**Background**

Server rooms keep most machines without a screen or keyboard. When one fails, a technician needs both at the rack for some minutes, then wants them out of the way. We need a rack console: a drawer with keyboard and touchpad and a fold-down 19-inch screen, in one rack unit. It serves one computer, or a switch that serves many. It is a mid-priced product; cost matters, but not above a solid feel.

**Goals**

- Drawn out, it is used wholly in front of the rack, without touching the units above or below.
- The screen opens to at least 95 degrees, stays at any angle, and lifts with one hand at under 50 N.
- Full-size keys at 19 mm pitch with a number pad, at least 1.8 mm of travel to contact, and a touch under 0.8 N.
- The front edge bears a leaning hand, 100 N, without lasting bend.
- Closing the screen turns it off.
- Once its cords are unplugged, it comes out from the front; whatever is screwed to the rear posts may stay.

**Constraints**

- EIA-310 19-inch rack, one unit (44.45 mm); holes 465.1 x 31.75 mm; body under 450 mm wide between the posts.
- Racks 700 to 1050 mm deep over the posts.
- At most 30 mm in front of the posts, so that the rack's door shuts.
- Mass under 15 kg.
- Screen: 19-inch wide class (18.5-inch picture), at least 1280 x 720.
- Mains 100 to 240 V through an IEC C14 inlet, at most 35 W. Rear DVI-I and USB-B; one front USB-A port passed through to the rear.
- Indoors, 0 to 40 °C. All metal that can be touched is earthed.
- 3,000 a year. The maker is a sheet-metal enclosure shop with small moulding presses. It has no press for large stamped panels, and assembles by hand at benches.

**Design reasoning**

**Sharing out 43 by 450 millimetres**

One unit is 44.45 mm, so I make the body 43.2 high, which leaves 1.25 to a neighbour of the same height. Everything else is a fight for that height and for the 450 mm between the posts.

The panel decides the width. An 18.5-inch module is 430.4 wide. From the outside in, each side needs a rail, something to reach the rear post, and a slide. That puts the drawer's sides 203 from the centre, so the drawer is 406 wide. A lid between the slides can't hold the panel. I therefore let the lid pass over the slides: their tops are at 21 mm, the shut lid's underside is at 22, and the lid can be 434 wide.

The lid is 21 thick: 1.21 steel front and back, the 10.8 panel on 8 mm standoffs, and foam between panel and bezel. Shut, it rests on 2 mm rubber palm pads on the deck. The drawer gets the rest: its floor is at 8 and its deck at 20.

The stroke follows from the open lid. With the hinge 365 behind the front ears and the lid at its 104 degree stop, the back of the handle lies 464 behind the ears when the drawer is home. A 500 mm stroke brings it 36 in front of them, clear of any handle above that lets the rack's door shut. With the stop at 108 degrees it would be only 10 in front. A 450 stroke would leave it 14 inside the rack, where it would strike the unit above. A two-member slide 680 long would keep 180 of overlap at that stroke; a three-member one keeps 430 at each stage, so I buy that: 16 x 14.7 x 680, rated at 30 kg a pair.

**Reaching the rear posts**

Fixed rails would fit one rack depth. Rails with clamped extensions would need somebody to reach the clamps before the unit could come out. Instead each rear bracket is a 3.04 mm S355 tongue, 21 high, that slides between lips lanced from the rail with 0.2 of play. Nothing clamps it. Undo the front screws, and the console draws forward off its tongues.

The slides stand on 5 mm spacers, which leaves 3.48 between slide and rail for the tongue. At 1050 all 169 mm of lips still hold it. A 100 N hand on the front edge, 498 in front of the ears, pulls the rear posts with 100 x 498 / 1051 = 47 N, 24 N a side. Over the 389 from ear to lips that is 9 N m; on a section of 3.04 x 21² / 6 = 223 mm³ it makes about 41 MPa.

Unclamped, the tongues let the box's rear sag, and tip up under that hand. So the slots in the rear brackets are cut 0.6 low, which holds the box higher, and behind the lid the box and the rails are 42.2 high instead of 43.2. All the lips are lanced from the sheet below them, so that the rail's lowered edge stays whole.

**A lid that stays where it is left**

I estimate the shut lid's moment at 7.6 N m. A prop or latch would hold it at set angles only. Friction alone, with a margin of 1.4, would need about 10.6 N m, and the lift would be (10.6 + 7.6) / 0.382 = 48 N, too near the limit. So two torsion springs of 2.5 mm wire take part of the weight. Their 10.8 turns fill the 30 mm between stay and pivot. Each is wound 115 degrees when shut and gives about 1.5 N m, at some 60% of the wire's strength. That leaves 4.65 N m of the lid's moment.

Friction covers the rest. In each pivot, three packs of three nested disc springs press with 3 x 1070 = 3200 N. Two greased washers rub on the hinge post at a mean radius of about 6.2 mm: 2 x 0.1 x 3200 x 6.2 gives 4 N m, so 8 N m for both. The lift is (8 + 4.65) / 0.382 = 33 N.

The lid's lower edge is where a post would naturally stand, so each post is a swan neck that reaches into the lid from behind. Its horn stops the lid at 104 degrees, and ends at 42.9, below the body's top. If a hand carries its 50 N on against the stop, each post takes 50 x 0.389 / 2 = 9.7 N m. Its neck, 13.0 x 3.04, sees at most about 115 MPa, well within S355. Slotted stays check the lid just beyond, should it pass the stop.

**Keys under a shut screen**

From the keyboard board to the shut lid's face there are 11.9 mm. An ordinary desktop key switch with its cap needs about 18. I use ABS caps on a silicone dome mat: 2.0 mm to contact and 0.5 more when struck hard. The caps stand at 21.5, half a millimetre below the bezel's face. Flanges front and back catch under a moulded frame. Keys of 1.5 units or more get a bent wire that brings both ends down together. All 104 keys fit in 371 mm; the function row is 14 deep.

Six standoffs under the deck's front carry a leaning hand to the tray.

**Cables that follow 500 millimetres**

The supply, inlet and connector board stay in a fixed box between the slides, which keeps their weight off the open drawer. A loose cable loop would drop onto the unit below, since there is no floor between the rails behind the drawer. Two steel links of 310 fold behind the tray instead. At full stroke their end pins are 538 apart, so they never pull straight. The 7 mm video harness bends at 29 radius and enters the lid along the hinge's axis, so that opening only twists it. A lever switch under the lid tells the video board to turn the screen off.

**Making three thousand**

At this volume the large pieces are turret-punched DC01, folded and powder-coated: 1.52 for the rails, 1.21 for the rest. Clinched nuts, studs and standoffs give the thin sheet its threads. Masked lands round six earth studs stay bare, and five leads tie supply, box, cover, tray and lid to the mains earth. Brackets, posts and links are laser-cut. Caps, frames and buttons are moulded in ABS, and seven moulds make all nine kinds of key. The key frame is 374 long, and the maker has yet to say whether his small presses take its mould. The handle is a chromed zinc casting. Panel, touchpad, slides, supply, inlet and sockets are bought.

The keyboard is built face down: frames, caps, wires, mats, board, liner, then the tray is screwed on. Turned over, it gets touchpad and deck. The pivots are set on the bench and dropped in; slides and rails follow, then the rear box, its wings and the rear brackets. The lid is hung by studs, the cable arm and harness are laid in, and the box cover and bezel close it.

**Check against the brief**

- One unit, under 450 wide: met, 43.2 high and 448.7 over the screw heads. The ears' slots lie at 465.1 x 31.75, as asked.
- Rack depth 700 to 1050: met, with full engagement at 1050.
- In front of the posts: met, 25.3 with the handle.
- Used in front of the rack: met, by 36 mm at the widest opening. At 108 degrees it would be 10, and a unit above with deep handles could touch; the 104 degree stop brings the handle 389 x (sin 18° - sin 14°) = 26 further out, clear of any handle that lets the rack's door shut.
- Clear of the units above and below: met by estimate, and still to be tested. I estimate that the box sags 0.5 to 0.65 in the deepest racks with all ears tight, but 1.3 if all four give, against the gap of 1.25. This is the price of unclamped tongues. A hand leaning on the open drawer tips the box up instead, with 47 N at the rear posts against the 38 or so that rest on them when it is shut: 1.3 x 47 / 38 = 1.6. The low slots in the rear brackets lift the box's rear by 0.6 x 689 / 1051 = 0.4, and the box and the rails behind the lid are 1 lower on top: that leaves 0.9 of sag in a gap of 1.25, and 2.0 of rise in one of 2.25. The rails' hems keep their full height, and rise 2.0 x 386 / 689 = 1.1 in 1.25.
- Opening: met, 104 degrees. Lift: met by calculation, 33 N.
- Holding at any angle: met by calculation. The margin is 8 / 4.65 = 1.7 near shut, where balance springs of 2.3 mm wire would leave 1.4. The discs are near their limit, so there is little to add as the washers wear: with two fifths of the friction gone, the screen could sink onto a hand. How soon the washers wear that far is to be tested. If it is within the console's life, harder-wearing washers or stronger balance springs must go in before release.
- Key pitch and travel: met, 19 and 2.0; the function keys and two narrow keys are smaller. Touch: estimated at 0.68 N, to be tested. The domes' skirts are only 0.25 to 0.45 thick, which is hard to mould evenly.
- 100 N on the front edge: to be tested. I estimate 130 MPa in the slides, and about 8 mm of droop that the user will notice. Whether that is solid enough is a question for the buyer, still open; a no means stiffer slides.
- Mass: met on paper. I design to 12.6 kg; the sum of the pieces comes nearer 13.6, still under 15, but without cables and the boards' components. These must be added before it counts as met.
- Screen: met, 1366 x 768. Screen off when shut: to be tested with the switch set.
- Power: 12 V x 2 A is 24 W, about 28 W at the mains with an 85% supply; rated 30 W, met if the boards keep to the 10 W that the panel's 14 leave them; their draw must be added up. An input of 100 to 240 V isn't shown yet, and the supply's order must name it.
- Connectors: C14, DVI-I and the front USB-A are drawn. The rear USB-B and USB-A have their cut-outs, but the sockets aren't in the model yet and must go onto the port board.
- Removal from the front: met, the tongues stay behind and 448.7 passes between posts 450 apart.
- Heat at 40 °C without a fan, the greased pivots at 0 °C, and earth continuity: to be tested.
- Cost: not costed.

design.py (build123d, millimetres) builds the pieces and their assembly, and ends with product, the parts list, where each made piece names the folder of its shop programs. Its other words: bodies: what moves as one, the first standing still; joins: how the copies of a body hold; joints: a tree, each at 0 in the pose drawn; after: joints that move first; holds_by: the pair that keeps a setting, or hand, or load; stops: copies that meet at the end of a range; loops: pins that close a linkage; followers: pushed along until they touch; springs: their two ends; cables: drawn only; order: each copy with the way it comes from, and how far; show: about six seconds of the product at work; stands: false if it is held, hung or bolted down; mounted: what a wall, door or bench holds; comes_out: pulls right out; along: threaded on before the wire is fixed; bends: pressed aside as the other moves; in_place: wound, tied or threaded where it sits; carries: the load of its use; yearly: how many are made in a year; spec: the ratings, loads, sizes and flows of such a product; tools: tool points with their payload. Part 1 of 3:

FILE: design.py
"""1U rack console: a drawer with keyboard and touchpad, and a fold-down 19-inch screen."""
from math import asin, atan2, cos, degrees, dist, radians, sin, sqrt

from build123d import *


# Sheet
T, RAIL_T, BRACKET_T, LINK_T, PLATE_T = 1.21, 1.52, 1.9, 2.28, 3.04  # 18, 16, 14, 13 and 11 gauge
BEND_R, BRACKET_R, PLATE_R = 0.8, 1.6, 2.5
K, RAIL_K, BRACKET_K, PLATE_K = T + BEND_R, RAIL_T + BEND_R, BRACKET_T + BRACKET_R, PLATE_T + PLATE_R  # outer bend radii
M3_CLEAR, M4_CLEAR, CLINCH_D, SINK_D, BOARD_T = 3.4, 4.5, 4.2, 5.2, 1.6

# Rails and rear brackets: EIA-310 rack 19, 1U
HEIGHT, EAR_X, EAR_R = 43.2, 239, 3
BACK_H = HEIGHT - 1  # box and rails are lower behind the lid, since a leaning hand tips them up
RACK_X, RACK_Z, RACK_SLOT = 465.1 / 2, 31.75, (9, 7)
RAIL_X, RAIL_END, LIP_W, LIP_NOSE = 221.2, 684, 13, 6  # RAIL_X: the inner face
HEM_END, HEM_H, SHELF_Y, SHELF_W = 386, 6, (392, 468), 12
BEAD_Y, BEAD_W, BEAD_H = (232, 664), 9, 1.5
TONGUE_Z, TONGUE_W, TONGUE_TIP, TONGUE_PLAY = 26.5, 21, 110, 0.2
GUIDES, GUIDE_L, GUIDE_GAP, GUIDE_H = [513 + 43 * i for i in range(4)], 40, TONGUE_W + TONGUE_PLAY, 2.5  # each lip in four
SLIDE_SCREWS, SPACER_D, SPACER_L = (56, 246, 366, 484, 672), 5.4, 5  # clinch standoffs hold the slide off the rail
REAR_Y, RACK_DEPTHS, REAR_DROP = 689.5, (686, 1067), 0.6  # REAR_DROP: the rear slots are cut lower, which lifts the box

# Slides
SLIDE_Y, SLIDE_Z, SLIDE_L, SLIDE_H, STROKE = 4, 13, 680, 16, 500  # length and stroke
SLIDE_X, TRAY_X = RAIL_X + RAIL_T - SPACER_L, 203
SLIDE_W, SLIDE_WEB, SLIDE_THREAD, BALL_D, BALL_AT = SLIDE_X - TRAY_X, 1.5, 4, 2.4, (4.6, 5.7)
TRAY_SCREWS, POST_SCREWS, ACCESS_D = (40, 160, 280), (344, 384, 402), 6.5
TONGUE_X = (SLIDE_X + RAIL_X - PLATE_T) / 2

# Drawer
FLOOR_Z, DECK_Z, FRONT_Y, DECK_END, TRAY_END = 8, 20, 2, 335, 408  # top faces of floor and deck
TRAY_Z, WALL_X, FOOT_W, FOOT_L = FLOOR_Z - T, 130, 30, 14
DECK_POSTS = [(x, y) for x in (-130, 30, 180) for y in (30, 80)]
DECK_FEET = [(x, DECK_END + 8) for x in (-115, 0, 115)]
USB_X, USB_Z, USB_PITCH, USB_WINDOW = -165.5, 13.2, 30, (14.5, 6)
LAMPS, LAMP_D = [(154 + 15 * i, 272) for i in range(3)], 3
PALM_X, PALM_Y, PALM_T = 198, (14, 92), 2
SWITCH_X, SWITCH_Z, SWITCH_PITCH, SWITCH_T, SWITCH_SLOT = -70, 13.3, 9.5, 6.4, (3.6, 2.4)  # lid switch
SWITCH_HOLES = [(s * SWITCH_PITCH / 2, 0) for s in (-1, 1)]
LEVER_AT, LEVER_LIFT = (-8.6, 7.6), 12.5

# Keyboard
PITCH, TOP_ROW, KEYS_X, NUMBERS_X, KEYS_Y = 19, 14, -186, 109, 104
LINER_T, MAT_T, KEY_TRAVEL, BUTTON_TRAVEL, PRELOAD = 0.5, 0.9, 2, 1, 0.1  # travel to contact
OVERTRAVEL = 0.5  # struck hard, the dome's knob gives on
BOARD_Z = FLOOR_Z + LINER_T + BOARD_T  # the keyboard board's top
# Domes of 50 Shore A: the skirt's outer radius and width at its foot, then at the knob
DOME_H, KEY_DOME = 5, (4.7, 0.3, 2.5, 0.55)  # snaps at 0.68 N, and returns from contact with 0.16 N
BUTTON_DOME = (5.7, 0.85, 2.2, 0.85)  # snaps at 1.2 N
KEY_Z, KEY_TOP, KEY_GAP, KEY_WALL, FLANGE_T, FLANGE_W = 13.9, 21.5, 2, 1.2, 0.8, 0.7
GRID_Z, GRID_H, GRID_BAR, GRID_RIM = KEY_Z + FLANGE_T, 3.9, 1.6, 1.5
CRANK_D, CRANK_R, CRANK_ARM, CRANK_END, CRANK_INSET = 1.2, 1.8, 12, 4.2, 3.2  # stabiliser wires of the long keys
CRANK_Y, CRANK_Z, CLIP, CLIP_MOUTH = 4.5, 17.7, (2.5, 3.1), 0.9  # the wire's bar and the cap's clips
FORK_Y, FORK_W, FORK_SLOT = -5.9, 5.2, 3  # the wire's ends slide between the board and two forks of the frame
CRANK_TILT = degrees(asin((CRANK_Z - BOARD_Z - CRANK_D / 2) / CRANK_ARM))
BOSS_D, PILOT_D, DRAFT = 6, 2.3, 1
BLOCKS = [(KEYS_X, KEYS_X + 15 * PITCH, KEYS_Y, KEYS_Y + 5 * PITCH + TOP_ROW), (NUMBERS_X, NUMBERS_X + 4 * PITCH, KEYS_Y, KEYS_Y + 5 * PITCH)]
GRID_BOSSES = [(x, y) for block, xs in zip(BLOCKS, ((-170, -85, 0, 85), (170,))) for x in xs for y in (block[2] - 3.4, block[3] + 3.4)]
GRID_PEGS = [(x, KEYS_Y - 3.4) for x in (-127.5, 42.5)]  # they locate mat, board, liner and tray
MAT_BOX, GATE = (-191, 190, 95.5, 221.5), (-10, KEYS_Y - 6.5)
BOARD_OUTLINE = [(-192, 88), (-97, 88), (-97, 12), (-16, 12), (-16, 88), (192, 88), (192, 292), (90, 292), (90, 238), (-192, 238)]
CAPS = {"Function key": (15 * PITCH / 17, TOP_ROW), "Narrow key": (0.75 * PITCH, PITCH), "Letter key": (PITCH, PITCH),
        "Control key": (PITCH, PITCH), "Tab key": (1.25 * PITCH, PITCH), "Enter key": (1.5 * PITCH, PITCH),
        "Shift key": (2 * PITCH, PITCH), "Zero key": (2 * PITCH, PITCH), "Space bar": (4 * PITCH, PITCH)}
MAIN_ROWS = ["CCCLSCCCCCCC", "H" + 10 * "L" + "CCC", "E" + 11 * "L" + "EC", "T" + 12 * "L" + "NC", "N" + 12 * "L" + "TC", 17 * "F"]
NUMBER_ROWS = ["ZL", "LLL", "LLL", "LLL", "CCC"]
NUMBER_COLUMN = [("Shift key", 1, 90), ("Zero key", 3, 270), ("Letter key", 4.5, 90)]  # turned so that forks and flanges miss each other
WIRES = {"Enter key": "Short stabiliser", "Shift key": "Middle stabiliser", "Zero key": "Middle stabiliser", "Space bar": "Long stabiliser"}
LETTERS = dict(zip("FNLCTEHZS", CAPS))

# Touchpad
TOUCH_X, TOUCH_W, TOUCH_Y, TOUCH_TOP, TOUCH_WALL, TOUCH_T = -56.5, 79, (13, 91), 21, 1.6, 2
SENSOR_Y, SENSOR_WINDOW, SENSOR, POCKET_WALL = 57, (61, 54), (60, 53, 1.6), (2.4, 1.4)
BUTTON, BUTTONS, BUTTON_GUIDE = (29.5, 9), [(TOUCH_X + x, 21) for x in (-16, 16)], 4
BUTTON_Z = TOUCH_TOP - BUTTON_GUIDE - FLANGE_T
TOUCH_BOSSES = [(TOUCH_X + x, y) for x in (-35.5, 35.5) for y in (35, 80)]
KEY_PLUGS = {"host": (131, 286), "touchpad": (TOUCH_X, 80)}

# Lid, about its hinge: y runs to the handle, z out of the screen
HINGE_Y, HINGE_Z, OPEN, WIDEST = 365, 32.5, 101.5, 104
LID_X, LID_Y, LID_Z, CORNER, SIDE_Y = 217, (-7, 359), 10.5, (202, -2), 9.5
SCREEN_Y, WINDOW, LCD = 217.5, (412, 232), (430.4, 254.6, 10.8)
LCD_POST, VIDEO_POST, TAPE_T = 8, 10, 1.5
LCD_LUGS = [(x, SCREEN_Y + s * (LCD[1] / 2 + 4.2)) for x in (-145, 145) for s in (-1, 1)]
VIDEO_BOX, VIDEO_BAY = (-138, 104, 12, 82), (17, 34)  # the harness reaches its plug in the bay
VIDEO_HOLES = [(x, y) for x in (-133, -24, 99) for y in (17, 77)]
VIDEO_Z = -LID_Z + VIDEO_POST + BOARD_T
VIDEO_PLUGS = {"harness": (0, 43), "switch": (-95, 18), "panel": (56, 76), "backlight": (84, 76)}
STRIP_AT, STRIP_WINDOW, STRIP_LAP, STRIP_T, TACT_H = (-77, 55.5), (104, 19), 3.5, 1.5, 5
STRIP_KEYS, STRIP_KEY_D = [(STRIP_AT[0] + 19.3 * i, STRIP_AT[1]) for i in range(-2, 3)], 11.5
STRIP_PEGS = [(STRIP_AT[0] + x, STRIP_AT[1]) for x in (-50, 50)]
TOP_SCREWS, SIDE_SCREWS = (-190, -105, 105, 190), (15, 84)
COVER_X, LOW_SIDE = LID_X - T - 0.15, 7.7  # the cover's sides lie inside the bezel's, and are low behind the LCD
LEAD_NOTCH, LID_EARTH_AT = (100, 150, 6), (135, 50)  # the harness comes in along the hinge's axis
SILL_X, SILL_Y, LID_TIE_X = (-140, 70), -3.6, 38  # the cover's lower flange, which the harness is tied to
NOTCH, SLIT = (144, 165, 5), (4, 31)
HANDLE_X, HANDLE_RISE, HANDLE_W, HANDLE_SCREW = (58, 75), (24.5, 31), 10, 64  # inside, outside

# Friction pivots, balance springs and stays
SHAFT_D, SHAFT_FLATS, SHAFT_L, MANDREL_D = 8, 6, 22.5, 10
EYE_D, WASHER_D, WASHER_T = 16, 17, 1.52
PACKS, DISCS, DISC_T, DISC_CONE = 3, 3, 0.9, 0.07  # opposed packs of nested discs press with 3200 N: a greased pivot holds 4 N m
POST_X = TRAY_X - T - PLATE_T
PIVOT_X, DISC_X = POST_X - WASHER_T - PLATE_T, POST_X + PLATE_T + WASHER_T
POST_Z, HOOK_Y, THROAT_Y, STOP_Y = (9, 18.2), 330, 377, (10.5, 13)  # STOP_Y: where the lid bracket's foot lands on the post's horn
STAY_X, STAY_W, STAY_PIN, LUG_R = 160, 10, (343, 16), 4.5
BUSH_D, BUSH_L, BUSH_HOLE = 6, 3, 6.3
LUG_X = STAY_X - BUSH_L / 2 - PLATE_T
MANDREL_L = PIVOT_X - LUG_X
WING_Y, LID_STUDS = (68, 86), [*((206.5, y) for y in (22, 34, 64, 78)), (175, 77)]
FOOT_X, STUD_SLOT = 212.6, (6, M4_CLEAR)  # slots take up the scatter between tray and lid
WIRE_D, COIL_R, COIL_PITCH, COIL_X = 2.5, 7.15, 2.53, 165.3  # wire EN 10270-1 DH, stress-relieved: 1.5 N m a spring with the lid shut
LID_LEG, POST_LEG, POST_LEG_DIP, HOOK_R, SLACK_AT = 74, 26, 30, 4, 115  # SLACK_AT: the opening at which the springs would be free

# Rear box and cable arm
BOX_X, BOX_Y, BOX_Z, LIP_X = TRAY_X - 2, (474, 689), RAIL_T, 183  # it stands between the slides, on the rails' lips
BOX_MID, BOX_STUDS = sum(BOX_Y) / 2, [(190, y) for y in (485, 676)]
SEAM_X, RIM, WING_H = 189, (23, 170), 20.2  # rim and the wing's web
WING_SCREWS, COVER_SCREWS = ([(SEAM_X + x, BOX_MID + s * y) for s in (-1, 1)] for x, y in ((5, 76), (-5, 60)))
APRON_X, APRON_H, APRON_SCREWS = -135, 12, [(x, 36.3) for x in (-125, 40)]  # the cover's flange backs the rear wall
REAR_X, CORD_TIE = 214, (-207.5, 22.5)  # a tie through this slot holds the mains cord
SUPPLY_AT, SUPPLY = (-55, 585), (99, 82, 30)
SUPPLY_HOLES = [(x, y) for x in (-37, 37) for y in (-31, 31)]
INLET_X, INLET_Z, INLET_CUT, INLET_SCREW = -160, 22.5, (27.5, 32), 20  # IEC 60320 C14
EARTH_AT, COVER_EARTH_AT = [(-160, 615), (-160, 590), (160, 540)], (-155, 540)  # the inlet's earth has the first stud to itself
TRAY_EARTH_AT = (170, 397)
INLET_TABS = [(-7, 3), (7, 3), (0, 7)]  # live, neutral, earth
PORT_BOX, PORT_POST = (50, 160, 626, 687.5), 8
PORT_HOLES = [(x, y) for x in (55, 155) for y in (631, 679)]
PORT_Z, DVI_X, USB_PORTS = BOX_Z + PORT_POST + BOARD_T, 82, (117, 138)
DVI_Z, DVI_SHELL, JACK_PITCH, JACK_D = PORT_Z + 5, (24, 8), 32, 2.85  # DVI-I, jackscrews 4-40
DVI_PEGS = [(s * x, -back) for s in (-1, 1) for x, back in ((9.5, 2.5), (15.4, 5.8))]  # from its flange
PORT_PLUGS = {"power": (56, 655), "video": (88, 637), "keyboard": (USB_PORTS[0], 640), "front": (USB_PORTS[1], 640)}
VENTS, VENT_D = [(x, z) for x in range(-120, 21, 7) for z in (9, 15, 21, 27)], 4
ARM_X, ARM_PINS, ARM_L, ARM_W, ARM_Z = 135, (420, 458), 310, 16, FLOOR_Z + 2
ARM_SCREWS, ARM_WASHER = [(ARM_X + x, 14) for x in (-9, 9)], 1
REAR_ARM_Z = ARM_Z - ARM_WASHER - LINK_T
BOX_GROMMET, HARNESS_D, HARNESS_R = (ARM_X, 30), 7, 29  # the video harness bends at four diameters or more
ARM_TIES, TRAY_TIES = {"rear arm": ((90, 1), (170, -1)), "front arm": ((170, 1), (70, -1))}, [(x, 382) for x in (70, -40)]  # along the arm, and its side
TIE_WEB, TIE_SLOT, TIE_D, SMALL_TIE_D = 6, (10, 4), 13, 9.5
LEAD_D, LEAD_R = 3, 12  # the USB leads and their bend behind the deck
ELBOW = (ARM_X - sqrt(ARM_L**2 - ((ARM_PINS[1] - ARM_PINS[0]) / 2) ** 2), sum(ARM_PINS) / 2)

X, Y, Z = Vector(1, 0, 0), Vector(0, 1, 0), Vector(0, 0, 1)
UP, DOWN = (Align.CENTER, Align.CENTER, Align.MIN), (Align.CENTER, Align.CENTER, Align.MAX)
SIDES = (-1, 1)
LID = Pos(0, HINGE_Y, HINGE_Z) * Rot(180 - OPEN, 0, 0)


def swung(y, z, angle=WIDEST):
    """Where a point of the lid lies (y, z) with the lid so far open."""
    c, s = cos(radians(angle)), sin(radians(angle))
    return HINGE_Y - y * c - z * s, HINGE_Z + y * s - z * c


STAY_SLOT = (dist(STAY_PIN, (HINGE_Y, HINGE_Z)) - LID_Z - 0.5, dist(STAY_PIN, swung(0, LID_Z)) + 0.5)
LEG_WAY = Vector(0, cos(radians(POST_LEG_DIP)), -sin(radians(POST_LEG_DIP)))
LEG_ROOT = Vector(0, HINGE_Y, HINGE_Z) + X.cross(LEG_WAY) * COIL_R
SPRING_HOLE = tuple(LEG_ROOT + LEG_WAY * POST_LEG)[1:]
LEG_LEAN = degrees((COIL_R + T + PLATE_T + WIRE_D / 2 - LID_Z) / WING_Y[0])  # the long leg lies on the edge of the bracket's wing
COIL_ANGLE = 11 * 360 - OPEN + LEG_LEAN + POST_LEG_DIP
COIL_L = COIL_PITCH * COIL_ANGLE / 360


def lay_keys():
    """Name, middle and turn of each key, row by row from the front."""
    keys = [(name, NUMBERS_X + 3.5 * PITCH, KEYS_Y + row * PITCH, turn) for name, row, turn in NUMBER_COLUMN]
    for left, rows in ((KEYS_X, MAIN_ROWS), (NUMBERS_X, NUMBER_ROWS)):
        for i, row in enumerate(rows):
            x = left
            for name in map(LETTERS.get, row):
                w, d = CAPS[name]
                keys.append((name, x + w / 2, KEYS_Y + i * PITCH + d / 2, 0))
                x += w
    return keys


KEYS = lay_keys()
DOMES = [(x, y) for _, x, y, _ in KEYS]
LONG_KEYS = [(name, Location((x, y, 0), (0, 0, turn))) for name, x, y, turn in KEYS if name in WIRES]
FORKS = [at * Location((s * CAPS[name][0] / 2, FORK_Y, 0), (0, 0, 90 - 90 * s)) for name, at in LONG_KEYS for s in (-1, 1)]


# Features that many pieces share

def place(at, way=Z):
    """A place whose z points along way."""
    return Plane(origin=at, z_dir=way).location


def span(x0, x1, y0, y1, radius=0, mode=Mode.ADD):
    """A rectangle between two x and two y, in the open sketch."""
    with Locations(((x0 + x1) / 2, (y0 + y1) / 2)):
        if radius:
            RectangleRounded(abs(x1 - x0), abs(y1 - y0), radius, mode=mode)
        else:
            Rectangle(abs(x1 - x0), abs(y1 - y0), mode=mode)


def flange(start, end, back, way, height=0, t=T, r=BEND_R):
    """A square bend and its leg: its outer corner runs from start to end, the sheet lies toward back, the leg points along way."""
    with BuildPart() as leg:
        with BuildSketch(Plane(origin=start, x_dir=back, z_dir=back.cross(way))):
            with Locations((r + t, r + t)):
                Circle(r + t)
                Circle(r, mode=Mode.SUBTRACT)
            span(0, r + t, 0, r + t, mode=Mode.INTERSECT)
            if height:
                span(0, t, r + t, height)
        extrude(amount=dist(start, end), dir=Vector(end) - Vector(start))
    return leg.part


def pierce(points, way, d, t=T):
    """Holes through a sheet, from the face that the points lie on."""
    with Locations(*[place(p, way) for p in points]):
        Cylinder(d / 2, t, align=UP, mode=Mode.SUBTRACT)


def countersink(points, way):
    with Locations(*[place(p, way) for p in points]):
        Cone(SINK_D / 2, M3_CLEAR / 2, (SINK_D - M3_CLEAR) / 2, align=UP, mode=Mode.SUBTRACT)
    pierce(points, way, M3_CLEAR)


def at_z(points, z):
    return [(x, y, z) for x, y in points]


def both_sides(points):
    return [(s * x, y) for s in SIDES for x, y in points]


def ear(inner, drop=0):
    """A rack ear with its two slots, in the open sketch."""
    span(inner - 2 * EAR_R, EAR_X, 0, HEIGHT, EAR_R)
    span(inner, EAR_X, 0, HEIGHT, mode=Mode.INTERSECT)
    with Locations(*[(RACK_X, (HEIGHT + s * RACK_Z) / 2 - drop) for s in SIDES]):
        SlotOverall(*RACK_SLOT, mode=Mode.SUBTRACT)


def keyed_hole():
    """The shaft's section with its play, cut from the open sketch."""
    with BuildSketch(mode=Mode.PRIVATE) as hole:
        Circle(SHAFT_D / 2 + 0.08)
        Rectangle(2 * SHAFT_D, SHAFT_FLATS + 0.12, mode=Mode.INTERSECT)
    add(hole.sketch, mode=Mode.SUBTRACT)


def handed(part, side):
    return part if side > 0 else part.mirror(Plane.YZ)


# Fixed frame

def make_rail(side):
    out, k, top = RAIL_X + RAIL_T, RAIL_K, HEIGHT - RAIL_K
    with BuildPart() as rail:
        with BuildSketch(Plane.YZ.offset(RAIL_X)):
            span(k, HEM_END, k, top)
            span(HEM_END, RAIL_END, k, BACK_H - k)
            span(BOX_Y[0], RAIL_END, BACK_H - k, BACK_H)
        extrude(amount=RAIL_T)
        add(flange((out, k + 1, 0), (out, RAIL_END, 0), Z, -X, t=RAIL_T))
        with BuildSketch() as foot:
            span(out - k, out - LIP_W, k + 1, RAIL_END)
            chamfer(foot.vertices().sort_by_distance((0, 0))[0], LIP_NOSE)
            span(out - k, LIP_X, BOX_Y[0], RAIL_END)  # carries the box
        extrude(amount=RAIL_T)
        pierce(at_z(BOX_STUDS, 0), Z, 4, RAIL_T)
        add(flange((out, SHELF_Y[0], BACK_H), (out, SHELF_Y[1], BACK_H), -Z, -X, SHELF_W, RAIL_T))
        with BuildSketch(Plane.XZ.offset(-k - 1)):  # hem
            with Locations((out - k, top)):
                Circle(k)
                Circle(BEND_R, mode=Mode.SUBTRACT)
            span(0, out, top, HEIGHT, mode=Mode.INTERSECT)
            span(out - 2 * k, out - 2 * k + RAIL_T, HEIGHT - HEM_H, top)
        extrude(amount=k + 1 - HEM_END)
        add(flange((RAIL_X, 0, k), (RAIL_X, 0, top), Y, X, t=RAIL_T))
        with BuildSketch(Plane.XZ):
            ear(RAIL_X + k)
        extrude(amount=-RAIL_T)
        for x, mode in ((out, Mode.ADD), (RAIL_X, Mode.SUBTRACT)):  # bead
            with BuildSketch(Plane.YZ.offset(x)):
                with Locations((sum(BEAD_Y) / 2, TONGUE_Z)):
                    SlotOverall(BEAD_Y[1] - BEAD_Y[0] + 2 * BEAD_H, BEAD_W + 2 * BEAD_H)
            extrude(amount=BEAD_H, taper=45, mode=mode)
        lip = GUIDE_GAP / 2 + RAIL_T
        with BuildSketch(Plane.YZ.offset(RAIL_X)):  # lanced lips guide the rear bracket; their faces are masked
            with Locations(*[(y, TONGUE_Z + s * (lip - RAIL_T / 2) - (RAIL_T + GUIDE_H) / 2) for y in GUIDES for s in SIDES]):  # each below its lip
                Rectangle(GUIDE_L, GUIDE_H)
        extrude(amount=RAIL_T, mode=Mode.SUBTRACT)
        with BuildSketch(Plane.YZ.offset(RAIL_X)):
            with Locations(*[(y, TONGUE_Z + s * (lip - RAIL_T / 2)) for y in GUIDES for s in SIDES]):
                Rectangle(GUIDE_L, RAIL_T)
        extrude(amount=-GUIDE_H)
        pierce([(RAIL_X, y, SLIDE_Z) for y in SLIDE_SCREWS], X, SPACER_D, RAIL_T)
    return handed(rail.part, side)

def make_rear_bracket(side):
    x, web = TONGUE_X, (2 * TONGUE_Z - HEIGHT, TONGUE_Z + TONGUE_W / 2)
    with BuildPart() as bracket:
        with BuildSketch(Plane.YZ.offset(x)) as blade:
            span(TONGUE_TIP, REAR_Y - PLATE_K, TONGUE_Z - TONGUE_W / 2, TONGUE_Z + TONGUE_W / 2)
            chamfer(blade.vertices().group_by(Axis.X)[0], 2)
            span(SLIDE_SCREWS[-1] + SPACER_D / 2 + 0.05, REAR_Y - PLATE_K, *web)
        extrude(amount=PLATE_T)
        add(flange((x, REAR_Y, web[0]), (x, REAR_Y, web[1]), -Y, X, t=PLATE_T, r=PLATE_R))
        with BuildSketch(Plane.XZ.offset(-REAR_Y)):
            ear(x + PLATE_K, REAR_DROP)
        extrude(amount=PLATE_T)
    return handed(bracket.part, side)

def make_box():
    (front, rear), top = BOX_Y, BACK_H - T
    with BuildPart() as box:
        with BuildSketch(Plane.XY.offset(BOX_Z)):
            span(K - BOX_X, BOX_X - K, front + K, rear - K)
        extrude(amount=T)
        for s in SIDES:
            add(flange((s * BOX_X, front + K, BOX_Z), (s * BOX_X, rear - K, BOX_Z), -s * X, Z, top - BOX_Z - K))
            add(flange((s * BOX_X, BOX_MID - RIM[1] / 2, top), (s * BOX_X, BOX_MID + RIM[1] / 2, top), -Z, -s * X, RIM[0]))
            with BuildSketch(Plane.YZ.offset(s * BOX_X)):
                span(BOX_MID, rear - T - 0.2, BOX_Z + K + 2, top - K)
            extrude(amount=-s * T)
        for y, inward in ((front, Y), (rear, -Y)):
            add(flange((K - BOX_X, y, BOX_Z), (BOX_X - K, y, BOX_Z), inward, Z, top - BOX_Z))
        with BuildSketch(Plane.XZ.offset(-rear)):  # the rear wall bears on the ends of the sides
            span(-REAR_X, REAR_X, BOX_Z + K + 2, top)
        extrude(amount=T)
        for y, inward in ((front, Y), (rear, -Y)):
            pierce([(x, y, z) for x, z in VENTS], inward, VENT_D)
        countersink([(SUPPLY_AT[0] + x, SUPPLY_AT[1] + y, BOX_Z) for x, y in SUPPLY_HOLES], Z)
        pierce(at_z(both_sides(WING_SCREWS + COVER_SCREWS), top), -Z, CLINCH_D)
        pierce(at_z(PORT_HOLES, BOX_Z), Z, CLINCH_D)
        pierce(at_z(both_sides(BOX_STUDS), BOX_Z), Z, M4_CLEAR)
        pierce(at_z(EARTH_AT, BOX_Z), Z, 4)  # the lands round the earth studs are masked and stay bare
        pierce([(x, front, z) for x, z in ARM_SCREWS], Y, CLINCH_D)
        pierce([(INLET_X + s * INLET_SCREW, rear, INLET_Z) for s in SIDES], -Y, CLINCH_D)
        pierce([(x, rear, z) for x, z in APRON_SCREWS], -Y, M3_CLEAR)
        pierce([(DVI_X + s * JACK_PITCH / 2, rear, DVI_Z) for s in SIDES], -Y, 3.2)
        with BuildSketch(Plane.XZ.offset(-front)):  # the finished harness is laid in from above
            with Locations(BOX_GROMMET):
                Circle(8)
                span(-5, 5, 0, HEIGHT)
        extrude(amount=-T, mode=Mode.SUBTRACT)
        with BuildSketch(Plane.XZ.offset(-rear)):
            with Locations((INLET_X, INLET_Z)):
                Rectangle(*INLET_CUT)
            with Locations(CORD_TIE):
                SlotOverall(*TIE_SLOT, 90)
            with Locations((DVI_X, DVI_Z)):
                Rectangle(DVI_SHELL[0] + 1, DVI_SHELL[1] + 1)
            for x, w, h in zip(USB_PORTS, (13, 15.5), (11.5, 8)):  # USB-B for the keyboard, USB-A for the pass-through
                span(x - w / 2, x + w / 2, PORT_Z - 0.5, PORT_Z + h)
        extrude(amount=T, mode=Mode.SUBTRACT)
    return box.part


def make_box_cover():
    x, rear = SEAM_X - 0.2, BOX_Y[1] - T
    with BuildPart() as cover:
        with BuildSketch(Plane.XY.offset(BACK_H)):
            span(-x, x, BOX_Y[0], rear - K)
            span(-x, APRON_X - 2, *BOX_Y)
        extrude(amount=-T)
        add(flange((APRON_X, rear, BACK_H), (x, rear, BACK_H), -Y, -Z, APRON_H))
        countersink(at_z(both_sides(COVER_SCREWS), BACK_H), -Z)
        pierce([(x, rear, z) for x, z in APRON_SCREWS], -Y, CLINCH_D)
        pierce(at_z([COVER_EARTH_AT], BACK_H), -Z, 4)
    return cover.part


def make_box_wing():
    """It covers the slide, and its web keeps the rear bracket in the rail's lips."""
    with BuildPart() as wing:
        with BuildSketch(Plane.XY.offset(BACK_H)):
            span(SEAM_X + 0.2, SLIDE_X - K, *BOX_Y)
        extrude(amount=-T)
        add(flange((SLIDE_X, BOX_Y[0], BACK_H), (SLIDE_X, BOX_Y[1], BACK_H), -X, -Z, WING_H))
        countersink(at_z(WING_SCREWS, BACK_H), -Z)
    return wing.part


def make_arm_bracket():
    z, w = REAR_ARM_Z - ARM_WASHER - BRACKET_T, 15
    with BuildPart() as bracket:
        with BuildSketch(Plane.XY.offset(z)) as foot:
            span(ARM_X - w, ARM_X + w, ARM_PINS[1] - 8, BOX_Y[0] - BRACKET_K)
            fillet(foot.vertices().group_by(Axis.Y)[0], 5)
        extrude(amount=BRACKET_T)
        add(flange((ARM_X - w, BOX_Y[0], z), (ARM_X + w, BOX_Y[0], z), -Y, Z, 15, BRACKET_T, BRACKET_R))
        pierce([(ARM_X, ARM_PINS[1], z)], Z, M4_CLEAR, BRACKET_T)
        pierce([(x, BOX_Y[0], z) for x, z in ARM_SCREWS], -Y, M3_CLEAR, BRACKET_T)
    return bracket.part


def make_arm(name, elbow_hole):
    with BuildPart() as arm:
        with BuildSketch():
            with Locations((ARM_L / 2, 0)):
                SlotCenterToCenter(ARM_L, ARM_W)
            with Locations(*[(x, 0) for x, _ in ARM_TIES[name]]):
                SlotOverall(*TIE_SLOT, mode=Mode.SUBTRACT)
            Circle(BUSH_HOLE / 2, mode=Mode.SUBTRACT)
            with Locations((ARM_L, 0)):
                Circle(elbow_hole / 2, mode=Mode.SUBTRACT)
        extrude(amount=LINK_T)
    return arm.part


def make_front_arm():
    return make_arm("front arm", BUSH_HOLE)


def make_rear_arm():
    return make_arm("rear arm", M4_CLEAR)


# Drawer

def make_tray():
    front = FRONT_Y + K + 0.3
    with BuildPart() as tray:
        with BuildSketch(Plane.XY.offset(TRAY_Z)):
            span(K - TRAY_X, TRAY_X - K, front, TRAY_END)
            span(ARM_X - 25, ARM_X + 25, HINGE_Y, ARM_PINS[0] + 10, 3)  # takes the cable arm
            for s in SIDES:
                span(s * (STAY_X - 3), s * (STAY_X + 3), STAY_PIN[0] - 13, STAY_PIN[0] + 2, mode=Mode.SUBTRACT)  # the stay dips here
            with Locations(*[(x, y + s * (TIE_WEB + TIE_SLOT[1]) / 2) for x, y in TRAY_TIES for s in SIDES]):
                SlotOverall(*TIE_SLOT, mode=Mode.SUBTRACT)
        extrude(amount=T)
        for s in SIDES:
            add(flange((s * TRAY_X, front, TRAY_Z), (s * TRAY_X, TRAY_END, TRAY_Z), -s * X, Z, DECK_Z - T - TRAY_Z))
            for screws, d in ((TRAY_SCREWS, CLINCH_D), (POST_SCREWS, M3_CLEAR)):
                pierce([(s * TRAY_X, y, SLIDE_Z) for y in screws], -s * X, d)
        pierce(at_z(GRID_BOSSES + GRID_PEGS + TOUCH_BOSSES + DECK_POSTS, TRAY_Z), Z, M3_CLEAR)
        pierce(at_z([TRAY_EARTH_AT], TRAY_Z), Z, 4)
        pierce([(ARM_X, ARM_PINS[0], TRAY_Z)], Z, M4_CLEAR)
        pierce(at_z(DECK_FEET, TRAY_Z), Z, CLINCH_D)
    return tray.part


def make_deck():
    with BuildPart() as deck:
        with BuildSketch(Plane.XY.offset(DECK_Z)):
            span(-TRAY_X, TRAY_X, FRONT_Y + K, DECK_END - K)
            for block in BLOCKS:
                span(*block, mode=Mode.SUBTRACT)
            span(TOUCH_X - TOUCH_W / 2 - 0.4, TOUCH_X + TOUCH_W / 2 + 0.4, TOUCH_Y[0] - 0.4, TOUCH_Y[1] + 0.4, mode=Mode.SUBTRACT)
        extrude(amount=-T)
        add(flange((-TRAY_X, FRONT_Y, DECK_Z), (TRAY_X, FRONT_Y, DECK_Z), Y, -Z, DECK_Z - TRAY_Z))
        add(flange((-WALL_X, DECK_END, DECK_Z), (WALL_X, DECK_END, DECK_Z), -Y, -Z, DECK_Z - FLOOR_Z - K))
        for x, _ in DECK_FEET:
            add(flange((x - FOOT_W / 2, DECK_END - T, FLOOR_Z), (x + FOOT_W / 2, DECK_END - T, FLOOR_Z), Z, Y, FOOT_L))
        pierce(at_z(DECK_FEET, FLOOR_Z), Z, M3_CLEAR)
        pierce(at_z(DECK_POSTS, DECK_Z), -Z, CLINCH_D)
        pierce(at_z(LAMPS, DECK_Z), -Z, LAMP_D)
        with BuildSketch(Plane.XZ.offset(-DECK_END)):  # slots set the lid switch
            with Locations(*[(SWITCH_X + x, SWITCH_Z) for x, _ in SWITCH_HOLES]):
                SlotOverall(*SWITCH_SLOT, 90)
        extrude(amount=T, mode=Mode.SUBTRACT)
        countersink([(USB_X + s * USB_PITCH / 2, FRONT_Y, USB_Z) for s in SIDES], Y)
        with Locations((USB_X, FRONT_Y + T / 2, USB_Z)):
            Box(USB_WINDOW[0], T, USB_WINDOW[1], mode=Mode.SUBTRACT)
    return deck.part


def make_switch_plate():
    """A nut for both screws, so that the lid switch is set from outside."""
    with BuildPart() as plate:
        with BuildSketch():
            RectangleRounded(SWITCH_PITCH + 7, 7, 1.5)
            with Locations(*SWITCH_HOLES):
                Circle(1, mode=Mode.SUBTRACT)  # M2
        extrude(amount=PLATE_T)
    return plate.part


def make_palm_pad(side):
    with BuildPart() as pad:
        with BuildSketch(Plane.XY.offset(DECK_Z)):
            span(TOUCH_X + side * (TOUCH_W / 2 + 1), side * PALM_X, *PALM_Y, 3)
        extrude(amount=PALM_T)
    return pad.part


def board_sheet(t):
    with BuildPart() as sheet:
        with BuildSketch() as outline:
            Polygon(*BOARD_OUTLINE, align=None)
            fillet(outline.vertices(), 2)
            with Locations(*GRID_BOSSES, *GRID_PEGS, *TOUCH_BOSSES):
                Circle(1.6, mode=Mode.SUBTRACT)
        extrude(amount=t)
    return sheet.part


def make_keyboard_board():
    return board_sheet(BOARD_T)


def make_liner():
    return board_sheet(LINER_T)


def dome_mat(box, domes, sizes, travel, framed=False):
    """Each dome's skirt buckles, and its carbon-printed pill bridges two pads of the board."""
    foot, foot_wall, knob, knob_wall = sizes
    bore, pill, shoulder = foot - foot_wall, knob - knob_wall, DOME_H - 1.2
    with BuildPart() as dome:
        with BuildSketch(Plane.XZ):
            Polygon((0, PRELOAD + travel), (pill, PRELOAD + travel), (pill, shoulder), (bore, MAT_T), (foot, MAT_T),
                    (knob, shoulder), (knob, DOME_H), (0, DOME_H), align=None)
        revolve(axis=Axis.Z)
    with BuildPart() as mat:
        with BuildSketch():
            span(*box, 1)
            with Locations(*domes):
                Circle(bore, mode=Mode.SUBTRACT)
            if framed:
                for holes, d in ((GRID_BOSSES, BOSS_D + 0.4), (GRID_PEGS, M3_CLEAR)):
                    with Locations(*holes):
                        Circle(d / 2, mode=Mode.SUBTRACT)
                with Locations(*FORKS):
                    span(-CRANK_INSET - 1, 1.5, -FORK_W / 2 - 0.3, FORK_W / 2 + 0.3, mode=Mode.SUBTRACT)
        extrude(amount=MAT_T)
        with BuildSketch():  # a vent runs under each row
            for row in {y for _, y in domes}:
                span(*box[:2], row - 0.75, row + 0.75)
        extrude(amount=0.4, mode=Mode.SUBTRACT)
        with Locations(*domes):
            add(dome.part)
    return mat.part


def make_dome_mat():
    return dome_mat(MAT_BOX, DOMES, KEY_DOME, KEY_TRAVEL, framed=True)


def make_button_mat():
    x = TOUCH_W / 2 - TOUCH_WALL - 0.2
    return dome_mat((TOUCH_X - x, TOUCH_X + x, TOUCH_Y[0] + TOUCH_WALL + 0.2, TOUCH_BOSSES[0][1] - BOSS_D / 2 - 0.2), BUTTONS, BUTTON_DOME, BUTTON_TRAVEL)


def cap(w, d, bottom, top, slope, clips=()):
    """A hollow cap from z = 0 up: its two flanges catch under the frame, its stem presses on the dome."""
    h = top - bottom
    with BuildPart() as key:
        with BuildSketch():
            RectangleRounded(w, d, 0.8 + slope)
        extrude(amount=h, taper=DRAFT)
        crown = key.faces().sort_by(Axis.Z)[-1]
        chamfer(crown.edges(), slope, 1.6 * slope, reference=crown)
        with BuildSketch():
            RectangleRounded(w - 2, d + 2 * FLANGE_W, 1)
        extrude(amount=FLANGE_T)
        with BuildPart(mode=Mode.SUBTRACT) as hollow:
            with BuildSketch():
                RectangleRounded(w - 2 * KEY_WALL, d - 2 * KEY_WALL, 0.3 + slope)
            extrude(amount=h - KEY_WALL, taper=DRAFT)
            chamfer(hollow.faces().sort_by(Axis.Z)[-1].edges(), 0.8 * slope)
        reach = top - KEY_WALL - BOARD_Z - DOME_H + PRELOAD
        with Locations((0, 0, h - KEY_WALL)):
            Cone(2.1, 2.2, reach, align=DOWN)
            Cone(1.2, 1.1, reach, align=DOWN, mode=Mode.SUBTRACT)
        for x in clips:  # slit, so that the wire snaps in
            with BuildSketch(Plane(origin=(x, CRANK_Y, CRANK_Z - bottom), x_dir=Y, z_dir=X)):
                span(-CLIP[1] / 2, CLIP[1] / 2, -CRANK_D, top - KEY_WALL - CRANK_Z)
                Circle(CRANK_D / 2 + 0.03, mode=Mode.SUBTRACT)
                span(-0.35, 0.35, 0, top - KEY_WALL - CRANK_Z - 0.1, mode=Mode.SUBTRACT)
                span(-CLIP_MOUTH / 2, CLIP_MOUTH / 2, -CRANK_D, 0, mode=Mode.SUBTRACT)
                Polygon((-0.8, -CRANK_D), (0.8, -CRANK_D), (0, 0.2), align=None, mode=Mode.SUBTRACT)
            extrude(amount=CLIP[0] / 2, both=True)
    return key.part


def crank_x(name):
    """Where the arms of a long key's wire stand."""
    return CAPS[name][0] / 2 - CRANK_INSET


def make_key(name):
    w, d = CAPS[name]
    clips = [s * (crank_x(name) - CRANK_R - 1.5) for s in SIDES if name in WIRES]
    return cap(w - KEY_GAP, d - KEY_GAP, KEY_Z, KEY_TOP, 1.3, clips=clips)


def make_stabiliser(name):
    """Its bar lies along x in the cap's clips, and twists to bring both ends of the key down together."""
    x = crank_x(name)
    with BuildPart() as crank:
        with BuildLine() as path:
            FilletPolyline((-x - CRANK_END, -CRANK_ARM), (-x, -CRANK_ARM), (-x, 0), (x, 0), (x, -CRANK_ARM), (x + CRANK_END, -CRANK_ARM), radius=CRANK_R)
        with BuildSketch(Plane(origin=path.line @ 0, z_dir=path.line % 0)):
            Circle(CRANK_D / 2)
        sweep()
    return crank.part


def make_button():
    with BuildPart() as button:
        add(cap(*BUTTON, BUTTON_Z, TOUCH_TOP, 0.5))
        with Locations(*[(s * BUTTON[0] / 4, 0, TOUCH_TOP - KEY_WALL - BUTTON_Z) for s in SIDES]):  # feet land on the mat
            Cone(0.7, 0.85, TOUCH_TOP - KEY_WALL - BOARD_Z - MAT_T - BUTTON_TRAVEL - OVERTRAVEL - 0.1, align=DOWN)
    return button.part


def make_key_frame():
    with BuildPart() as fork:
        with BuildSketch(Plane.XY.offset(GRID_Z)):
            Rectangle(GRID_BAR, FORK_W)
        extrude(amount=BOARD_Z - GRID_Z, taper=DRAFT)
        with Locations((0, 0, BOARD_Z)):
            Box(GRID_BAR, FORK_SLOT, CRANK_D + 0.1, align=UP, mode=Mode.SUBTRACT)
    with BuildPart() as frame:
        with BuildSketch(Plane.XY.offset(GRID_Z)):
            for x0, x1, y0, y1 in BLOCKS:
                span(x0 - GRID_RIM, x1 + GRID_RIM, y0 - GRID_RIM, y1 + GRID_RIM)
        extrude(amount=GRID_H, taper=DRAFT)
        with BuildSketch(Plane.XY.offset(GRID_Z)):  # webs tie the number pad on
            for i in range(6):
                span(BLOCKS[0][1], NUMBERS_X, KEYS_Y + i * PITCH - 1, KEYS_Y + i * PITCH + 1)
            span(GATE[0] - 2, GATE[0] + 2, GATE[1], KEYS_Y)  # a tab takes the gate
        extrude(amount=GRID_H, taper=DRAFT)
        with Locations(*at_z(GRID_BOSSES + GRID_PEGS, GRID_Z)):
            Cone(BOSS_D / 2, BOSS_D / 2 - 0.1, GRID_H, align=UP)
            Cone(PILOT_D / 2, PILOT_D / 2 + 0.05, GRID_H, align=UP, mode=Mode.SUBTRACT)
        with Locations(*at_z(GRID_BOSSES, GRID_Z)):
            Cone(BOSS_D / 2 - 0.1, BOSS_D / 2, GRID_Z - BOARD_Z, align=DOWN)
            Cone(PILOT_D / 2 + 0.05, PILOT_D / 2, GRID_Z - BOARD_Z, align=DOWN, mode=Mode.SUBTRACT)
        with Locations(*at_z(GRID_PEGS, GRID_Z)):
            Cone(1.45, 1.55, GRID_Z - TRAY_Z, align=DOWN)
        with BuildSketch(Plane.XY.offset(GRID_Z)):
            for name, x, y, turn in KEYS:
                with Locations((x, y)):
                    Rectangle(CAPS[name][0] - GRID_BAR, CAPS[name][1] - GRID_BAR, turn)
        extrude(amount=GRID_H, taper=-DRAFT, mode=Mode.SUBTRACT)
        with Locations(*FORKS):
            add(fork.part)
    return frame.part

def make_touchpad_frame():
    x0, x1, under = TOUCH_X - TOUCH_W / 2, TOUCH_X + TOUCH_W / 2, TOUCH_TOP - TOUCH_T
    w, d = (size + 2 * wall for size, wall in zip(SENSOR_WINDOW, POCKET_WALL))
    with BuildPart() as frame:
        with BuildSketch(Plane.XY.offset(BOARD_Z)):
            span(x0, x1, *TOUCH_Y, 3)
        extrude(amount=TOUCH_TOP - BOARD_Z, taper=DRAFT)
        fillet(frame.faces().sort_by(Axis.Z)[-1].edges(), 1)
        with BuildSketch(Plane.XY.offset(BOARD_Z)):
            span(x0 + TOUCH_WALL, x1 - TOUCH_WALL, TOUCH_Y[0] + TOUCH_WALL, TOUCH_Y[1] - TOUCH_WALL, 1.4)
        extrude(amount=under - BOARD_Z, taper=DRAFT, mode=Mode.SUBTRACT)
        with BuildSketch(Plane.XY.offset(under)):  # guides the buttons
            span(TOUCH_X - w / 2, TOUCH_X + w / 2, TOUCH_Y[0] + 1, BUTTONS[0][1] + BUTTON[1] / 2 + 0.2 + KEY_WALL)
        extrude(amount=TOUCH_T - BUTTON_GUIDE)
        with BuildSketch(Plane.XY.offset(under)):  # the sensor is stuck on this floor
            with Locations((TOUCH_X, SENSOR_Y)):
                Rectangle(w, d)
        extrude(amount=-SENSOR[2] - 1.4)
        with Locations(*at_z(TOUCH_BOSSES, BOARD_Z)):
            Cone(BOSS_D / 2 - 0.15, BOSS_D / 2, under - BOARD_Z, align=UP)
            Cone(PILOT_D / 2 + 0.07, PILOT_D / 2 - 0.05, under - BOARD_Z, align=UP, mode=Mode.SUBTRACT)
        with BuildSketch(Plane.XY.offset(TOUCH_TOP)):
            with Locations((TOUCH_X, SENSOR_Y)):
                RectangleRounded(*SENSOR_WINDOW, 1)
        extrude(amount=-TOUCH_T - SENSOR[2], mode=Mode.SUBTRACT)
        with BuildSketch(Plane.XY.offset(BOARD_Z)):  # passes the sensor's lead
            with Locations((TOUCH_X, SENSOR_Y)):
                RectangleRounded(24, 16, 2)
        extrude(amount=under - BOARD_Z, mode=Mode.SUBTRACT)
        with BuildSketch(Plane.XY.offset(TOUCH_TOP - BUTTON_GUIDE)):
            with Locations(*BUTTONS):
                RectangleRounded(BUTTON[0] + 0.4, BUTTON[1] + 0.4, 1.5)
        extrude(amount=BUTTON_GUIDE, taper=-DRAFT / 2, mode=Mode.SUBTRACT)
        top = frame.faces().sort_by(Axis.Z)[-1]
        chamfer(top.inner_wires().sort_by(SortBy.LENGTH)[-1].edges(), 2.5, 1.4, reference=top)
    return frame.part

# Pivots and stays

def make_hinge_post(side):
    """A swan neck reaches into the lid from behind, its horn stops the lid, and a hook runs in to the stay."""
    (low, top), r, back = POST_Z, EYE_D / 2, T - LID_Z
    lug, outer, front = STAY_X + BUSH_L / 2, POST_X + PLATE_T, HOOK_Y + PLATE_K
    notch, tip = swung(STOP_Y[0] - 3, back), swung(STOP_Y[1], back)
    with BuildPart() as post:
        with BuildSketch(Plane.YZ.offset(POST_X)) as blade:
            with BuildLine():
                Polyline((HINGE_Y, HINGE_Z - r), (THROAT_Y, HINGE_Z - r), (THROAT_Y, top), (front, top), (front, low), (TRAY_END, low), (TRAY_END, top),
                         (tip[0] + 6, tip[1]), tip, notch, (HINGE_Y, HINGE_Z + r))
                CenterArc((HINGE_Y, HINGE_Z), r, 90, 180)
            make_face()
            fillet([v for v in blade.vertices() if v.X == THROAT_Y], 3)
            fillet(blade.vertices().sort_by_distance(notch)[0], 2)
            for centres, d in (([(HINGE_Y, HINGE_Z)], SHAFT_D + 0.2), ([SPRING_HOLE], WIRE_D + 0.4), ([(y, SLIDE_Z) for y in POST_SCREWS], 3)):  # M3
                with Locations(*centres):
                    Circle(d / 2, mode=Mode.SUBTRACT)
        extrude(amount=PLATE_T, dir=X)
        add(flange((outer, HOOK_Y, low), (outer, HOOK_Y, top), Y, -X, outer - lug - PLATE_K, PLATE_T, PLATE_R))
        add(flange((lug, HOOK_Y, low), (lug, HOOK_Y, top), X, Y, t=PLATE_T, r=PLATE_R))
        with BuildSketch(Plane.YZ.offset(lug)):
            span(front, STAY_PIN[0], low, top)
            span(STAY_PIN[0] - LUG_R, STAY_PIN[0] + LUG_R + 1, low, STAY_PIN[1] + LUG_R)
            with Locations(STAY_PIN):
                Circle(2.1, mode=Mode.SUBTRACT)
        extrude(amount=PLATE_T)
    return handed(post.part, side)


def make_lid_bracket(side):
    """Its foot lies along the lid's side, and a wing runs in to the stay's lug."""
    back, r, cheek_end = T - LID_Z, EYE_D / 2, WING_Y[0] - PLATE_T
    with BuildPart() as bracket:
        with BuildSketch(Plane.XY.offset(back)):
            span(PIVOT_X + PLATE_K, FOOT_X, STOP_Y[0], WING_Y[1])
            span(LUG_X + PLATE_K, FOOT_X, *WING_Y)
            with Locations(*LID_STUDS):
                SlotOverall(*STUD_SLOT, mode=Mode.SUBTRACT)
        extrude(amount=PLATE_T)
        for x, start, end in ((PIVOT_X, STOP_Y[0], cheek_end), (LUG_X, *WING_Y)):
            add(flange((x, start, back), (x, end, back), X, Z, t=PLATE_T, r=PLATE_R))
            with BuildSketch(Plane.YZ.offset(x)) as leg:
                Circle(r)
                span(0, end, back + PLATE_K, LID_Z - T - 0.7)
                fillet(leg.vertices().sort_by_distance((r, back + PLATE_K))[0], 3)
                if x == PIVOT_X:
                    keyed_hole()
                else:  # the lug stands out of the bezel
                    with Locations((0, LID_Z / 2)):
                        SlotCenterToCenter(LID_Z, 2 * LUG_R, 90)
                    Circle(MANDREL_D / 2 + 0.15, mode=Mode.SUBTRACT)
            extrude(amount=PLATE_T)
        pierce([(LUG_X, 0, LID_Z)], X, 4.2, PLATE_T)
    return handed(bracket.part, side)


def make_shaft():
    with BuildPart() as shaft:
        Cylinder(SHAFT_D / 2, SHAFT_L, align=UP)  # M8
        chamfer(shaft.edges().sort_by(Axis.Z)[-1], 0.8)
        Box(SHAFT_D, SHAFT_FLATS, SHAFT_L, align=UP, mode=Mode.INTERSECT)
        Cylinder(MANDREL_D / 2, MANDREL_L, align=DOWN)
    return shaft.part


def spring_legs():
    """The long leg from its tip to the coil, and the short one from the coil by its corner into the post."""
    lean, elbow = OPEN - LEG_LEAN, X * (COIL_X + COIL_L) + LEG_ROOT
    return ([(COIL_X, *swung(y, -COIL_R, lean)) for y in (LID_LEG, 0)],
            [tuple(elbow), tuple(elbow + LEG_WAY * POST_LEG), (POST_X + PLATE_T + 1, *SPRING_HOLE)])


def make_balance_spring(side):
    """Shutting the lid winds it up."""
    with BuildPart() as spring:
        with BuildSketch(Plane.YZ.offset(COIL_X - WIRE_D / 2)):
            with Locations((HINGE_Y, HINGE_Z)):
                Circle(COIL_R + WIRE_D / 2 + 0.02)
                Circle(COIL_R - WIRE_D / 2 - 0.02, mode=Mode.SUBTRACT)
        extrude(amount=COIL_L + WIRE_D + 0.02)
        for points in spring_legs():
            with BuildLine() as leg:
                FilletPolyline(*points, radius=HOOK_R) if len(points) > 2 else Line(*points)
            with BuildSketch(Plane(origin=leg.line @ 0, z_dir=leg.line % 0)):
                Circle(WIRE_D / 2 - 0.01)
            sweep()
    return handed(spring.part, side)


def make_friction_washer():
    with BuildPart() as washer:
        with BuildSketch():
            Circle(WASHER_D / 2)
            keyed_hole()
        extrude(amount=WASHER_T)
    return washer.part


def make_stay():
    with BuildPart() as stay:
        with BuildSketch():
            with Locations((STAY_SLOT[1] / 2, 0)):
                SlotCenterToCenter(STAY_SLOT[1], STAY_W)
            Circle(BUSH_HOLE / 2, mode=Mode.SUBTRACT)
            with Locations((sum(STAY_SLOT) / 2, 0)):  # the slot's far end checks the lid, should it pass its stop
                SlotCenterToCenter(STAY_SLOT[1] - STAY_SLOT[0], BUSH_HOLE, mode=Mode.SUBTRACT)
        extrude(amount=LINK_T / 2, both=True)
    return stay.part


# Lid

def make_bezel():
    (low, high), lower_x = LID_Y, NOTCH[0] - 2
    with BuildPart() as bezel:
        with BuildSketch(Plane.XY.offset(LID_Z)):
            span(K - LID_X, LID_X - K, low + K, high - K)
            span(LEAD_NOTCH[0] + 2, NOTCH[0], low, 0)  # the harness passes behind this
            with Locations((0, SCREEN_Y)):
                Rectangle(*WINDOW, mode=Mode.SUBTRACT)
            with Locations(STRIP_AT):
                Rectangle(*STRIP_WINDOW, mode=Mode.SUBTRACT)
            for s in SIDES:
                span(s * NOTCH[0], s * NOTCH[1], low, NOTCH[2], mode=Mode.SUBTRACT)
                span(s * (STAY_X - SLIT[0] / 2), s * (STAY_X + SLIT[0] / 2), low, SLIT[1], mode=Mode.SUBTRACT)
                span(s * CORNER[0], s * LID_X, low, CORNER[1], mode=Mode.SUBTRACT)  # clears the slide
        extrude(amount=-T)
        add(flange((K - LID_X, high, LID_Z), (LID_X - K, high, LID_Z), -Y, -Z, 2 * LID_Z))
        add(flange((-lower_x, low, LID_Z), (LEAD_NOTCH[0], low, LID_Z), Y, -Z, 2 * LID_Z))
        for s in SIDES:
            add(flange((s * LID_X, SIDE_Y, LID_Z), (s * LID_X, high - K, LID_Z), -s * X, -Z, 2 * LID_Z))
            countersink([(s * LID_X, y, 0) for y in SIDE_SCREWS], -s * X)
        countersink([(x, high, 0) for x in TOP_SCREWS], -Y)  # masked, so that the screws earth the bezel
        with BuildSketch(Plane.XZ.offset(-high)):  # notches pass the handle's feet
            for s in SIDES:
                span(s * (HANDLE_X[0] - 2), s * (HANDLE_X[1] + 0.5), -LID_Z, HANDLE_W / 2 + 0.5)
        extrude(amount=T, mode=Mode.SUBTRACT)
    return bezel.part


def make_lid_cover():
    low, high, tall = LID_Y[0] + T, LID_Y[1] - T, 2 * LID_Z - T - 1
    with BuildPart() as cover:
        with BuildSketch(Plane.XY.offset(-LID_Z)):
            span(K - COVER_X, COVER_X - K, low + K, high - K)
            span(SILL_X[0] - 2, SILL_X[1] + 2, low, SILL_Y + K, mode=Mode.SUBTRACT)
            span(*LEAD_NOTCH[:2], low, LEAD_NOTCH[2], mode=Mode.SUBTRACT)
            for s in SIDES:
                span(s * (PIVOT_X - 5), s * (TRAY_X + 1), low, STOP_Y[1] + 1.5, mode=Mode.SUBTRACT)  # horn and spring swing in here
                span(s * POST_X, s * LID_X, low, SIDE_Y, mode=Mode.SUBTRACT)  # a spanner reaches the pivot's nut
        extrude(amount=T)
        for s in SIDES:
            add(flange((s * COVER_X, SIDE_Y, -LID_Z), (s * COVER_X, high - K, -LID_Z), -s * X, Z, LOW_SIDE))
            with BuildSketch(Plane.YZ.offset(s * COVER_X)):
                span(SIDE_Y, SIDE_SCREWS[1] + 5, K - LID_Z, tall - LID_Z)
            extrude(amount=-s * T)
            pierce([(s * COVER_X, y, 0) for y in SIDE_SCREWS], -s * X, CLINCH_D)
        add(flange((K - COVER_X, high, -LID_Z), (COVER_X - K, high, -LID_Z), -Y, Z, tall))
        add(flange((SILL_X[0], SILL_Y, -LID_Z), (SILL_X[1], SILL_Y, -LID_Z), Y, Z, tall))
        with BuildSketch(Plane.XZ.offset(-SILL_Y)):
            with Locations(*[(LID_TIE_X, s * (TIE_WEB + 3) / 2) for s in SIDES]):
                SlotOverall(TIE_SLOT[0], 3)
        extrude(amount=-T, mode=Mode.SUBTRACT)
        pierce([(s * HANDLE_SCREW, high, 0) for s in SIDES], -Y, M4_CLEAR)
        pierce([(x, high, 0) for x in TOP_SCREWS], -Y, CLINCH_D)
        pierce(at_z(LCD_LUGS + VIDEO_HOLES, -LID_Z), Z, CLINCH_D)
        pierce(at_z([*both_sides(LID_STUDS), LID_EARTH_AT], -LID_Z), Z, 4)
    return cover.part


def make_handle(tapped=True):
    def bow(inset):
        """The crescent between the two arcs, in the open sketch."""
        for x, rise, more, mode in zip(HANDLE_X[::-1], HANDLE_RISE[::-1], (-inset, inset), (Mode.ADD, Mode.SUBTRACT)):
            r = (x**2 + rise**2) / (2 * rise)
            with Locations((0, rise - r)):
                Circle(r + more, mode=mode)

    with BuildPart() as handle:
        with BuildSketch():
            bow(0)
            span(-HANDLE_X[1], HANDLE_X[1], 0, 2 * HANDLE_RISE[1], mode=Mode.INTERSECT)
        extrude(amount=HANDLE_W, taper=DRAFT)
        fillet(handle.faces().sort_by(Axis.Z)[-1].edges().filter_by(GeomType.LINE, reverse=True), 2)
        with BuildSketch():  # cored from the back
            bow(2.2)
            span(4.5 - HANDLE_SCREW, HANDLE_SCREW - 4.5, 0, 2 * HANDLE_RISE[1], mode=Mode.INTERSECT)
        extrude(amount=HANDLE_W - 3, taper=2, mode=Mode.SUBTRACT)
        fillet(handle.faces().filter_by(Plane.XY).sort_by(Axis.Z)[1].edges().filter_by(GeomType.LINE, reverse=True), 0.5)
        if tapped:
            pierce([(s * HANDLE_SCREW, 0, HANDLE_W / 2) for s in SIDES], Y, 4, 6)  # M4
    return handle.part


def make_screen_tape():
    with BuildPart() as tape:
        with BuildSketch():
            RectangleRounded(WINDOW[0] + 14, WINDOW[1] + 14, 2)
            RectangleRounded(WINDOW[0] + 2, WINDOW[1] + 2, 1, mode=Mode.SUBTRACT)
        extrude(amount=TAPE_T)
    return tape.part
